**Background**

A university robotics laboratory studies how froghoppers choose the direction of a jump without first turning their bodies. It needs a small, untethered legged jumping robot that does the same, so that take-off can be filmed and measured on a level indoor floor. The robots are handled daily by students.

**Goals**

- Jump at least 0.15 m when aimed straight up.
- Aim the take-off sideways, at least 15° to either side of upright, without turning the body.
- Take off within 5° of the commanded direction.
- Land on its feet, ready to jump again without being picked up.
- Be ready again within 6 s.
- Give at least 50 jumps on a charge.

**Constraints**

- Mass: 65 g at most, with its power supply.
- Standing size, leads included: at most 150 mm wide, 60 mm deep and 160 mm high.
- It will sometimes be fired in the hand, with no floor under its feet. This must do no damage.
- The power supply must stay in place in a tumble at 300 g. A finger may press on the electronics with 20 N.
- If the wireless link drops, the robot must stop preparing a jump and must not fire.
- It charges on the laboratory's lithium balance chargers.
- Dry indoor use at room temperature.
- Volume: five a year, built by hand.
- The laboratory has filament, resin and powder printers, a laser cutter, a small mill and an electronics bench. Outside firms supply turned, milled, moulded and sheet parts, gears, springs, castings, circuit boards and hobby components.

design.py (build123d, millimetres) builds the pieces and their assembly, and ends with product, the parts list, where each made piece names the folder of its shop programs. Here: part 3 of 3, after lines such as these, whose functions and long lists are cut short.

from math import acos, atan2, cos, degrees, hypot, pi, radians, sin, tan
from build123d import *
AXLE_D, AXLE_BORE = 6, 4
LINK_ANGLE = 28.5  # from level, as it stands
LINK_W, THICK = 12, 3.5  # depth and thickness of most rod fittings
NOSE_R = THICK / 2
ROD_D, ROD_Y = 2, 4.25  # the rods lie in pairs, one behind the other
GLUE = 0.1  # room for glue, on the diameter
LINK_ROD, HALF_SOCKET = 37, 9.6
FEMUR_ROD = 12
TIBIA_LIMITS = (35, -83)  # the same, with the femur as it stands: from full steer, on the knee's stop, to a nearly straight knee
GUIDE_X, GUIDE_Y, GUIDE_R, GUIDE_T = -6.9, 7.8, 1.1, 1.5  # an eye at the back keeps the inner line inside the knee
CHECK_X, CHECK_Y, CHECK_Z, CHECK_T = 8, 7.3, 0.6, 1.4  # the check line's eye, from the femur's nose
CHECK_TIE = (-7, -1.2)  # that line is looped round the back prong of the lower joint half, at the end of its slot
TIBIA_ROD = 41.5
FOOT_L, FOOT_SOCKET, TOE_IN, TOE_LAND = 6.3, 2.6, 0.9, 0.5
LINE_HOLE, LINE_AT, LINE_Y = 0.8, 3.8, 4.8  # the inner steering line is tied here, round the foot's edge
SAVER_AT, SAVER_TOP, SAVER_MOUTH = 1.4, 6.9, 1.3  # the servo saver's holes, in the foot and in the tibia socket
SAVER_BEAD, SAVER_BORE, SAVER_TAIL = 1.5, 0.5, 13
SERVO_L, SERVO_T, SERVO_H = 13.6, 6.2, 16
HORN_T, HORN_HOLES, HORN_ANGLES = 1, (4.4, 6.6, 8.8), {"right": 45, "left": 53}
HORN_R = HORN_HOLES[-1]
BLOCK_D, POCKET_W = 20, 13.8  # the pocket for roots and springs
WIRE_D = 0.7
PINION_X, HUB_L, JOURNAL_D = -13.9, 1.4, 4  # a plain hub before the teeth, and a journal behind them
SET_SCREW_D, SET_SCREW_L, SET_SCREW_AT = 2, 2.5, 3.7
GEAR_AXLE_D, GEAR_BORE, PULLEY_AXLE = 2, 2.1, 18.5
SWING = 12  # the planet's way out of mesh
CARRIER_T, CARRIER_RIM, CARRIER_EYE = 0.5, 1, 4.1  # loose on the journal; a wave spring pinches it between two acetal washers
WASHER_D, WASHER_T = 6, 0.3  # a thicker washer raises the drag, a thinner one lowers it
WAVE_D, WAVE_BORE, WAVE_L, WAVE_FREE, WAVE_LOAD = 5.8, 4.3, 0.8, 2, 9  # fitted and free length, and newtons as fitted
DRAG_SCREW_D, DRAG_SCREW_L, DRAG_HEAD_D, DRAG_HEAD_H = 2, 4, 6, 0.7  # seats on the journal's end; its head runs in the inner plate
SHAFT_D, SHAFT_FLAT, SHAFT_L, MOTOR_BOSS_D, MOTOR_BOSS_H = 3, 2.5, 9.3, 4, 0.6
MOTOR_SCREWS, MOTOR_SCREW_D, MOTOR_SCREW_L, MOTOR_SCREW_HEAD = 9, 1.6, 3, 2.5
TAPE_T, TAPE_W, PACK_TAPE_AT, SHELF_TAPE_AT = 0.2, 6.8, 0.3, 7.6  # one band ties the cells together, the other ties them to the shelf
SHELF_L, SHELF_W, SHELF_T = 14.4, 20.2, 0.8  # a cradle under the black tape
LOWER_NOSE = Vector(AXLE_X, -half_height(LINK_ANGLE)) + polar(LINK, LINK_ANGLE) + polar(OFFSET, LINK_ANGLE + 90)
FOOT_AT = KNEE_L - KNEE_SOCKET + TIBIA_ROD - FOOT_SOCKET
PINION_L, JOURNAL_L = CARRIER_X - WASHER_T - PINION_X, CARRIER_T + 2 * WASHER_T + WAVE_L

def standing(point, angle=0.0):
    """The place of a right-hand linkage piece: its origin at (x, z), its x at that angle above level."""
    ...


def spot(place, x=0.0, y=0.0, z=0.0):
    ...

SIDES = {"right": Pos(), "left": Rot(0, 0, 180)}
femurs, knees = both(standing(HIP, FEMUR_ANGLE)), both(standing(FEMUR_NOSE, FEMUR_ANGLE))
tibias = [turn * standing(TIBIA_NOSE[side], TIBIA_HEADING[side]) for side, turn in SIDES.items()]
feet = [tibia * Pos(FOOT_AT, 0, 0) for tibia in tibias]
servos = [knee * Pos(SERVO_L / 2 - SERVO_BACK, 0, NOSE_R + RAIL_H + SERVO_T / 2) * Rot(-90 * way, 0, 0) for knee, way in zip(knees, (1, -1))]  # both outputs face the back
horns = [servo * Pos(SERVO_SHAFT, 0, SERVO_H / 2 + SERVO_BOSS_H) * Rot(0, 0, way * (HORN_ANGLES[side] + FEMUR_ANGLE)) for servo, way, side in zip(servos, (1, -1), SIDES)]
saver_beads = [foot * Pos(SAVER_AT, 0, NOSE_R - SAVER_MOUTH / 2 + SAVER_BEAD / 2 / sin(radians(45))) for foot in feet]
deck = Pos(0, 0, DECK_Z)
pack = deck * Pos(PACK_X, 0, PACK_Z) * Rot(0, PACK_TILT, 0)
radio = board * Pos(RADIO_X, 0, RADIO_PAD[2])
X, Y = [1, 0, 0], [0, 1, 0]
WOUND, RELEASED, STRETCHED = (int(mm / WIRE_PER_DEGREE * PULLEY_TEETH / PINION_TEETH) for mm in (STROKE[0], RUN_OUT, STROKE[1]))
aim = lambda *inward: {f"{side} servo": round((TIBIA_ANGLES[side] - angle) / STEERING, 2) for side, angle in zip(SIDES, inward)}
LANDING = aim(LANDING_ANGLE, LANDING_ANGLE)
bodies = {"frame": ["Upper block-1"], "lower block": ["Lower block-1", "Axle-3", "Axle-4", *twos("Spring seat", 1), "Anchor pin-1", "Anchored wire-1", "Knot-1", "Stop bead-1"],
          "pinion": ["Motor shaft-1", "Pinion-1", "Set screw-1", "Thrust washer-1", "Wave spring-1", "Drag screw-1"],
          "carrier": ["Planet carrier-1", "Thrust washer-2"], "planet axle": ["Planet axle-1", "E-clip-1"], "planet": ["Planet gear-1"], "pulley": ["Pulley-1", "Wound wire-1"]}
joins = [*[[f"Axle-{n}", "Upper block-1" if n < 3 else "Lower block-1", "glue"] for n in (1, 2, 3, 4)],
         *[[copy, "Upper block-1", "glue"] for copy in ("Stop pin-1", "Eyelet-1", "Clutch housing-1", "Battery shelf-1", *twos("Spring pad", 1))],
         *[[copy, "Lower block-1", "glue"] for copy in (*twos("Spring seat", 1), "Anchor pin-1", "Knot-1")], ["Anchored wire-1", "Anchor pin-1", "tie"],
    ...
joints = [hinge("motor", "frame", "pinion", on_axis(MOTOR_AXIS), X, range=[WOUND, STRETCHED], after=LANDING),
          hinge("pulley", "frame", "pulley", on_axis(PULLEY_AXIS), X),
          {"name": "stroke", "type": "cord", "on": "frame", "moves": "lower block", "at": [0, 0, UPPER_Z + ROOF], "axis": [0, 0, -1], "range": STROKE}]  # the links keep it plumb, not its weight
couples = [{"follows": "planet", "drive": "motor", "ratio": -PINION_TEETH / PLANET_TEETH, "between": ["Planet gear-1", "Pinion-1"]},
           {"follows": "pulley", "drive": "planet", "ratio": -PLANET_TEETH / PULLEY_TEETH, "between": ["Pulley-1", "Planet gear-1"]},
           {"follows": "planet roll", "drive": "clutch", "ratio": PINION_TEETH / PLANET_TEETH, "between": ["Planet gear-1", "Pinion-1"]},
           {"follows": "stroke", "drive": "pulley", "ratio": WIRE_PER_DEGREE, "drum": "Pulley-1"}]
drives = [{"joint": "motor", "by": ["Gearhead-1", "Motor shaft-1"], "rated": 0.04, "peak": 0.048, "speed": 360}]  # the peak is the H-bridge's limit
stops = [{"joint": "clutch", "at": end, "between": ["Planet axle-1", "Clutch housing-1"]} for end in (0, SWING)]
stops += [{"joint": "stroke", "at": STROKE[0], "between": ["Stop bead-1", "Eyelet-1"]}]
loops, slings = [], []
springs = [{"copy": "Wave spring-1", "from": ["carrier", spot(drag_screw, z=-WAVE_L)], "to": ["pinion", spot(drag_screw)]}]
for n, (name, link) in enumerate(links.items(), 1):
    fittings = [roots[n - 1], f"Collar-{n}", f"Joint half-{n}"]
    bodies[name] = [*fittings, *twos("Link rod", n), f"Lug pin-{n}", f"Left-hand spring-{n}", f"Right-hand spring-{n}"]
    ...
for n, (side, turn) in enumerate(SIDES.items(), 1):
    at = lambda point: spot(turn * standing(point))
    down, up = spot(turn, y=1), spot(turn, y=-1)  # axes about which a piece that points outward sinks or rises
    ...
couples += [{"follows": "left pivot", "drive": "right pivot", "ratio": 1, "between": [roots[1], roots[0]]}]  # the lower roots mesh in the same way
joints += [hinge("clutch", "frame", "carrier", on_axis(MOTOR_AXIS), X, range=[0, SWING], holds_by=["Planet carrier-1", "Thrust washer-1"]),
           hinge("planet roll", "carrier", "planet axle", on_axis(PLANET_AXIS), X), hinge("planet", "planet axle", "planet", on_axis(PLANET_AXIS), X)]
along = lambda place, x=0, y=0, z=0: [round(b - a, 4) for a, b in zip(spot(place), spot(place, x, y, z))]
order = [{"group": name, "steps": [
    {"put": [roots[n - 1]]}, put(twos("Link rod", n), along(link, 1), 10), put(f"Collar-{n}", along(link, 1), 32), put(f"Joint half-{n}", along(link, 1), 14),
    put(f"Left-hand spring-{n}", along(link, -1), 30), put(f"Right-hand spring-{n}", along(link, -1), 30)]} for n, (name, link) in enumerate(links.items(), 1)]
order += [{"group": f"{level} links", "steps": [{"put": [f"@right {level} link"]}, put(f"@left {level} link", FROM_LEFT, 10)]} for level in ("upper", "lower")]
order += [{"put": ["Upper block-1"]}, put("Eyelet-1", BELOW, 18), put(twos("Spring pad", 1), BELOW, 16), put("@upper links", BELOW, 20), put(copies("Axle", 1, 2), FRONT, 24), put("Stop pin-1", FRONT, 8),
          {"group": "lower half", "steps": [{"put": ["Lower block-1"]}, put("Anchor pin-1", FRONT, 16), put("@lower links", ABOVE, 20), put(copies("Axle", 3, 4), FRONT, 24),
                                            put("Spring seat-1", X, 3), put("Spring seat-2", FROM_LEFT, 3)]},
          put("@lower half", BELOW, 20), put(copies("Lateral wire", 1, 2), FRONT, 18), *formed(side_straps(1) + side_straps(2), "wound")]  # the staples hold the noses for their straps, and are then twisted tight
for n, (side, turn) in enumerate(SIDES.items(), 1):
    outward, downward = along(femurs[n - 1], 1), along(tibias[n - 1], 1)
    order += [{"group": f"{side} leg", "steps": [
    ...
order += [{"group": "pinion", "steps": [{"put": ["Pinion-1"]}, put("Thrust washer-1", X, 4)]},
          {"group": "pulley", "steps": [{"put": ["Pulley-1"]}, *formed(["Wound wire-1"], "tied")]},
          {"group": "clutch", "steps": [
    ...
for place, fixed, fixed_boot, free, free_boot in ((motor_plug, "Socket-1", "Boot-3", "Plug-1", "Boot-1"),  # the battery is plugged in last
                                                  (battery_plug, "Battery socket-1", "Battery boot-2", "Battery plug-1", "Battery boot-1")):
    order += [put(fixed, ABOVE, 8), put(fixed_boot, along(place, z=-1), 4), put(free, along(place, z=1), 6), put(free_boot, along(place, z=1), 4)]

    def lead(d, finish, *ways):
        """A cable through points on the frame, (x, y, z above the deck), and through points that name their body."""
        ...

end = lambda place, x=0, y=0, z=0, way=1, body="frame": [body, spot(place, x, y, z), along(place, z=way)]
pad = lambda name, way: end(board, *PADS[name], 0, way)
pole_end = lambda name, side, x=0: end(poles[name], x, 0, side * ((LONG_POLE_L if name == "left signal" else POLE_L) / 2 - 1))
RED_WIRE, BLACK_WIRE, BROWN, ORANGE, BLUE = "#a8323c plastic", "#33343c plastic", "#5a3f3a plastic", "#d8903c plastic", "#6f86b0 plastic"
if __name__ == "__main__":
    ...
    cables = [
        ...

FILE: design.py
        lead(0.3, BLUE, pad("to radio", 1), (31.5, 7.5, 17.5), end(radio, 0, 6, 0.8, -1)),
        lead(0.3, BLUE, pad("from radio", 1), (33.5, 7.5, 17), end(radio, 2, 6, 0.8, -1)),
        lead(0.3, BLUE, pole_end("left signal", 1), (15.8, -10, 21.5), (17.5, -8, 26), (22.5, -8, 23.3), (28.5, -8.6, 18), pad("left signal", -1)),
        lead(0.3, BLUE, pole_end("right signal", 1), (15, -11.5, 15), (18, -11, 22), (25, -9.5, 22.5), (31, -8.6, 18), pad("right signal", -1)),
        lead(0.4, RED_WIRE, pole_end("servo plus", 1), (11, -15, 14), (18, -12, 15.5), (24, -9.5, 16), pad("servo plus", -1)),
        lead(0.4, BLUE, pole_end("right minus", 1), (13.5, -14.5, 13), (20, -12.5, 15), (26, -9.8, 15.5), pad("right minus", -1)),
        lead(0.4, BLUE, pole_end("left minus", 1), (24.6, -8.2, 17.3), pad("left minus", -1))]
    # The servo leads bow out in front, which gives them the length for the stretched legs
    SERVO_WAYS = {"right": [(3.5, -14, -3.5), (3, -15, -11), (6.5, -19, -17), (12.5, -25, -25), (19, -30, -31.5), (24, -32, -37), (31, -31, -40.5), (40, -26, -40)],
                  "left": [(-1, -14, -4), (-4, -17, -10.5), (-9.5, -24, -17.5), (-15, -31, -24), (-20, -35, -27), (-28, -36, -29.5), (-35.5, -33, -30.5), (-42.5, -26, -35)]}

    # The outer steering line carries the weight: braided polyethylene, 25 N a mm, taut as the leg stands, 48.5 long on the right and 46.5 on the left.
    # With it the tibia keeps its ratio to the horn within 6 degrees, from the knee's stop to the landing. The servo holds 3 N mm upright, 6.5 at half steer and, for seconds, 12 at full steer.
    # Both lines end in a bead on the foot, the servo saver. Its tail runs through the foot to a 0.6 mm polyurethane elastic, 22 long and 12 when free, which settles at 1.6 N.
    # With the tail's friction the bead lifts at 2.2 N, more than the weight asks at 20 degrees of steer, and gives 12 mm at 3 N: so the knee gives to a knock,
    # or as a landing folds the diamond over planted toes, with 20 N mm on the horn, the servo's stall, and then springs back.
    # The inner line is a thinner elastic, 60 long as it stands and 42 when free, which pulls with 0.4 N. Through its eye it keeps a lever of 3 to 8 mm:
    # it lets the knee open at take-off, while the other two fall slack, and then draws it back as far as they allow.
    for n, side in enumerate(SIDES):
        way = 1 - 2 * n
        on_knee, on_foot = (lambda x, y, z: [f"{side} femur", spot(knees[n], x, way * y, z)]), (lambda x, y, z: [f"{side} tibia", spot(feet[n], x, way * y, z)])
        bead = [f"{side} tibia", spot(saver_beads[n], z=SAVER_BEAD / 2)]
        prong = [f"{side} lower link", spot(SIDES[side] * standing(LOWER_NOSE, LINK_ANGLE), CHECK_TIE[0], way * (LINK_W / 2 + GLUE), CHECK_TIE[1])]
        eye = [on_knee(CHECK_X + x, CHECK_Y, CHECK_Z + z) for x, z in ((0, 0), (CHECK_T, 0), (CHECK_T + 0.3, -GUIDE_R))]
        splice = on_foot(SAVER_AT - SAVER_TAIL, 0, -NOSE_R - 0.3)
        cables += [lead(0.15, "clear", [f"{side} horn", spot(horns[n], HORN_R, 0, 0.1)], bead),  # outer steering line
                   lead(0.3, "clear", [f"{side} horn", spot(horns[n], -HORN_R, 0, 0.1 + HORN_T)], *[on_knee(GUIDE_X, GUIDE_Y, z - NOSE_R) for z in (GUIDE_T, 0)],
                        on_foot(LINE_AT, LINK_W / 2, -TOE_IN / 3)),  # inner steering line
                   lead(0.15, "clear", prong, *eye, bead),  # check line
                   lead(0.15, "clear", bead, on_foot(SAVER_AT, 0, 0), on_foot(SAVER_AT - 0.2, 0, -NOSE_R), on_foot(0, 0, -NOSE_R - 0.3), splice),  # the saver's tail
                   lead(0.6, "clear", splice, on_foot(SAVER_TOP - FOOT_AT, 0, -NOSE_R - 0.3))]  # and its elastic
        for k, (finish, name) in enumerate(((BROWN, f"{side} minus"), (RED_WIRE, "servo plus"), (ORANGE, f"{side} signal")), -1):  # the servo's three cores
            cores = [(x + 0.45 * k, y - 0.3 * k, z + 0.5 * k * way) for x, y, z in SERVO_WAYS[side]]
            cores[3:] = [[f"{side} upper link", spot(deck, *point)] for point in cores[3:]]
            first = pole_end(name, -1, 0.4 * way * (k == 0))
            first[2] = [-v for v in first[2]]
            leave = [f"{side} femur", spot(servos[n], SERVO_L / 2 - 1, -0.7 * k * way, -SERVO_H / 2), Y]
            past = [f"{side} femur", spot(servos[n], SERVO_L / 2 - 6, way * (1.6 * way - 0.7 * k), -SERVO_H / 2 - 4)]
            cables.append(lead(0.7, finish, first, *([(10, -11, 15.5), (2, -12, 8)] if name == "left minus" else []), *cores, past, leave))

    IVORY, RED, DARK = "#ddd5bd plastic", "#b02a40 plastic", "#232c3a plastic"
    made = lambda folder, material, finish, **more: {"folder": folder, "material": material, "finish": finish, **more}
    bought = lambda name, material, finish, grams, **more: {"bought": name, "material": material, "finish": finish, "grams": grams, **more}
    carbon = lambda length: bought(f"pultruded carbon rod {ROD_D} mm, {length} long", "carbon fibre", "#2a3a54 plastic", round(1.55e-3 * pi * ROD_D**2 / 4 * length, 2))
    GEARMOTOR = "N20 gear motor 298:1 with 9 mm gearhead, 6 V, 60 rpm, 0.4 A and 0.17 N m stalled"
    SERVO = "ultra-micro hobby servo 2 g, 5 V, 0.3 A and 0.02 N m stalled"
    LINE = f"braided nylon line {WIRE_D} mm, 200 N at 28 % stretch"
    CELL = "lithium polymer pouch cell 341829, 3.7 V, 130 mAh, 20C, with protection board and thermistor"

    product = {
        "name": "Steerable jumping robot",
        "yearly": 5,
        "pieces": {
            "Upper block": made("upper_block", "ABS", IVORY),
            "Lower block": made("lower_block", "resin", IVORY),
            "Stop pin": made("stop_pin", "resin", DARK),
            "Eyelet": made("eyelet", "brass C360", "brass"),
            "Two-tooth root": made("two_tooth_root", "resin", IVORY),
            "Three-tooth root": made("three_tooth_root", "resin", IVORY),
            "Collar": made("collar", "resin", IVORY),
            "Joint half": made("joint_half", "resin", RED),
            "Left-hand spring": made("left_hand_spring", "spring steel", "steel"),
            "Right-hand spring": made("right_hand_spring", "spring steel", "steel"),
            "Spring seat": made("spring_seat", "stainless spring steel 301", "stainless steel"),
            "Spring pad": made("spring_pad", "stainless spring steel 301", "stainless steel"),
            # All straps are one blank, and differ only in how their joints stand
            "Side strap": made("side_strap", "fabric", "#e0c4c8 fabric"),
            "Right knee strap": made("right_knee_strap", "fabric", "#e4e0d4 fabric"),
            "Left knee strap": made("left_knee_strap", "fabric", "#e4e0d4 fabric"),
            "Lateral wire": made("lateral_wire", "stainless steel 304", "stainless steel", set=True),
            "Coupler": made("coupler", "resin", RED),
            "Femur": made("femur", "resin", IVORY),
            "Knee block": made("knee_block", "resin", IVORY),
            "Left knee block": made("left_knee_block", "resin", IVORY),
            "Check eye": made("check_eye", "resin", IVORY),
            "Tibia socket": made("tibia_socket", "resin", IVORY),
            "Foot": made("foot", "resin", "white plastic"),
            "Clutch housing": made("clutch_housing", "resin", IVORY),
            "Motor holder": made("motor_holder", "resin", IVORY),
            "Pinion": made("pinion", "brass C360", "brass", threads=[
                {"male": False, "d": SET_SCREW_D, "pitch": 0.4, "from": [-JOURNAL_D / 2, 0, SET_SCREW_AT], "to": [-SHAFT_D / 2, 0, SET_SCREW_AT]},
                {"male": False, "d": DRAG_SCREW_D, "pitch": 0.4, "from": [0, 0, PINION_L + JOURNAL_L], "to": [0, 0, PINION_L + JOURNAL_L - DRAG_SCREW_L]}]),
            "Planet gear": made("planet_gear", "free-cutting steel 11SMnPb30", "blackened steel"),
            "Planet carrier": made("planet_carrier", "stainless spring steel 301", "stainless steel"),
            "Planet axle": made("planet_axle", "brass C360", "brass"),
            "Pulley": made("pulley", "aluminium 7075-T6", "black anodised"),
            "Battery shelf": made("battery_shelf", "resin", DARK),
            "Board tray": made("board_tray", "resin", DARK),
            "Cell pad": made("cell_pad", "foam", "black foam"),
            "Radio pad": made("radio_pad", "foam", "black foam"),
            "Controller board": made("controller_board", "FR4", "#1d2f4a plastic"),
            "Axle": bought(f"pultruded carbon tube {AXLE_D} x {AXLE_BORE}, {BLOCK_D} long", "carbon fibre", DARK, 0.49),
            "Link rod": carbon(LINK_ROD),
            "Femur rod": carbon(FEMUR_ROD),
            "Tibia rod": carbon(TIBIA_ROD),
            "Pulley axle": carbon(PULLEY_AXLE),
            "Anchor pin": {"bought": "ISO2338 2x12"},
            "Lug pin": {"bought": "ISO2338 1x12"},
            "Coupler pin": {"bought": "ISO2338 1x10"},
            "Motor screw": bought("spectacle screw M1.6 x 3, head 2.5, slotted, stainless", "stainless steel 304", "stainless steel", 0.07, threads=[
                {"male": True, "d": MOTOR_SCREW_D, "pitch": 0.35, "from": [0, 0, 0], "to": [0, 0, -MOTOR_SCREW_L]}]),
            "Deck screw": {"bought": "TAPPING 1.6x5"},
            "Drag screw": bought(f"wafer head screw M2 x {DRAG_SCREW_L}, head {DRAG_HEAD_D} x {DRAG_HEAD_H}, stainless", "stainless steel 304", "stainless steel", 0.23, threads=[
                {"male": True, "d": DRAG_SCREW_D, "pitch": 0.4, "from": [0, 0, 0], "to": [0, 0, -DRAG_SCREW_L]}]),
            "Wave spring": bought(f"multi-turn wave spring with flat ends, for 6 bore and 4 shaft, free length {WAVE_FREE}, {WAVE_LOAD} N at {WAVE_L}", "stainless spring steel 301", "stainless steel", 0.03),
            "Thrust washer": bought(f"acetal thrust washer {CARRIER_EYE} x {WASHER_D} x {WASHER_T}", "acetal (POM)", "black plastic", 0.01),
            "Set screw": {"bought": "ISO4026 M2x2.5", "finish": "blackened steel"},
            "E-clip": {"bought": "DIN6799 1.5", "finish": "blackened steel"},
            "Gearhead": bought(GEARMOTOR, "brass", "brass", 2.5, threads=[
                {"male": False, "d": MOTOR_SCREW_D, "pitch": 0.35, "from": [x, 0, 0], "to": [x, 0, -1.6]} for x in (-MOTOR_SCREWS / 2, MOTOR_SCREWS / 2)]),
            "Motor can": bought(GEARMOTOR, "steel", "steel", 5.7),
            "Motor end cap": bought(GEARMOTOR, "PA6", DARK, 0.3),
            "Motor shaft": bought(GEARMOTOR, "steel", "steel", 1.5),
            "Servo": bought(SERVO, "ABS", "#26354d plastic", 1.85),
            "Servo horn": bought(SERVO, "acetal (POM)", "white plastic", 0.15),
            "Terminal seal": bought("bead of clear epoxy resin", "epoxy resin", "#e6e4dc plastic", 0.02),
            "Wound wire": bought(LINE, "nylon cord", "#4a4f55 plastic", 0.02),
            "Anchored wire": bought(LINE, "nylon cord", "#4a4f55 plastic", 0.01),
            "Knot": bought(f"braided nylon line {WIRE_D} mm, frayed tail", "nylon cord", "#d5dbcd fabric", 0.04),
            "Stop bead": bought(f"crimp sleeve for {WIRE_D} mm line", "brass", "brass", 0.07),
            "Saver bead": bought(f"round crimp bead {SAVER_BEAD} mm, silver plated", "brass", "steel", 0.01),
            "Cell": bought(CELL, "foil pouch, lithium polymer", "silver foil", 3.1),
            "Cell guard": bought(CELL, "circuit board under polyimide tape", "#d8cf9a plastic", 0.25),
            "Pack tape": bought("PVC insulating tape 0.2 mm", "PVC", DARK, 0.09, flexible=True),
            "Shelf tape": bought("PVC insulating tape 0.2 mm", "PVC", DARK, 0.1, flexible=True),
            "Radio": bought("Bluetooth LE serial radio module HM-11, 3.3 V, 15 mA", "circuit board", "#3c4048 plastic", 0.8),
            "Socket": bought("keyed socket, 2 poles, 2.54 mm, 3 A", "PA6, brass contacts", DARK, 0.08),
            "Plug": bought("keyed plug, 2 poles, 2.54 mm, 3 A", "PA6, brass contacts", DARK, 0.08),
            "Boot": bought("glue-lined heat-shrink boot, 2 ways", "polyolefin", "#e6e4dc plastic", 0.03),
            "Battery socket": bought("keyed socket, 3 poles, 2 mm, 2 A", "PA6, brass contacts", DARK, 0.1),
            "Battery plug": bought("keyed plug, 3 poles, 2 mm, 2 A", "PA6, brass contacts", DARK, 0.1),
            "Battery boot": bought("glue-lined heat-shrink boot, 3 ways", "polyolefin", "#e6e4dc plastic", 0.04),
            "Long connector": bought("in-line connector, 1 pole, 2.54 mm, 3 A, long", "PA6, brass contacts", DARK, 0.1),
            "Connector": bought("in-line connector, 1 pole, 2.54 mm, 3 A", "PA6, brass contacts", DARK, 0.08),
        },
        "bodies": bodies, "joins": joins, "joints": joints, "stops": stops, "loops": loops, "couples": couples,
        "slings": slings, "springs": springs, "cables": cables, "drives": drives, "order": order,
        "show": [{"move": {"motor": WOUND}, "seconds": 0.6},  # winds fully
                 {"move": aim(TIBIA_LIMITS[0], -5), "seconds": 0.6},  # leans the tibias to the right, by a mean of 20 degrees
                 {"move": aim(-5, TIBIA_LIMITS[0]), "seconds": 0.8},  # and to the left
                 {"move": aim(15, 15), "seconds": 0.5},  # aims straight up
                 {"move": {"clutch": SWING}, "seconds": 0.15},  # the motor reverses and lifts the planet out
                 {"move": {"motor": RELEASED, **LANDING}, "seconds": 0.25},  # takes off, and sets its legs for the landing
                 {"move": {"clutch": 0}, "seconds": 0.15},
                 {"move": {"motor": 0, "right servo": 0, "left servo": 0}, "seconds": 3}],  # winds again
        "balances": True,  # it jumps, and stands on its narrow feet on level ground only; it has no balance control
        "spec": {"grams": 58,
                 "volts": 7.4, "size": [132, None, 117],
                 "loads": [{"on": "Anchor pin-1", "newtons": 56, "way": [0, 0, 1]},  # the wire, as it brakes the opening
                           {"on": "Pulley axle-1", "newtons": 56, "way": [0, 0.3, -1]},  # the same, at its other end
                           {"on": "Battery shelf-1", "newtons": 31, "way": [0, 0, -1], "at": spot(pack, SHELF_L, 0, -TAPE_T)},  # the pack, in a tumble at 300 g
                           {"on": "Board tray-1", "newtons": 20, "way": along(pack, z=-1)},  # a finger on the board, or twice its own load in that tumble
                           {"on": "Eyelet-1", "newtons": 38, "way": [0, 0, 1]},  # the bead at the motor's stall, with no losses
                           *[{"on": f"Foot-{n}", "newtons": 5, "way": along(tibia, -1)} for n, tibia in enumerate(tibias, 1)]]},  # take-off, along each tibia
    }
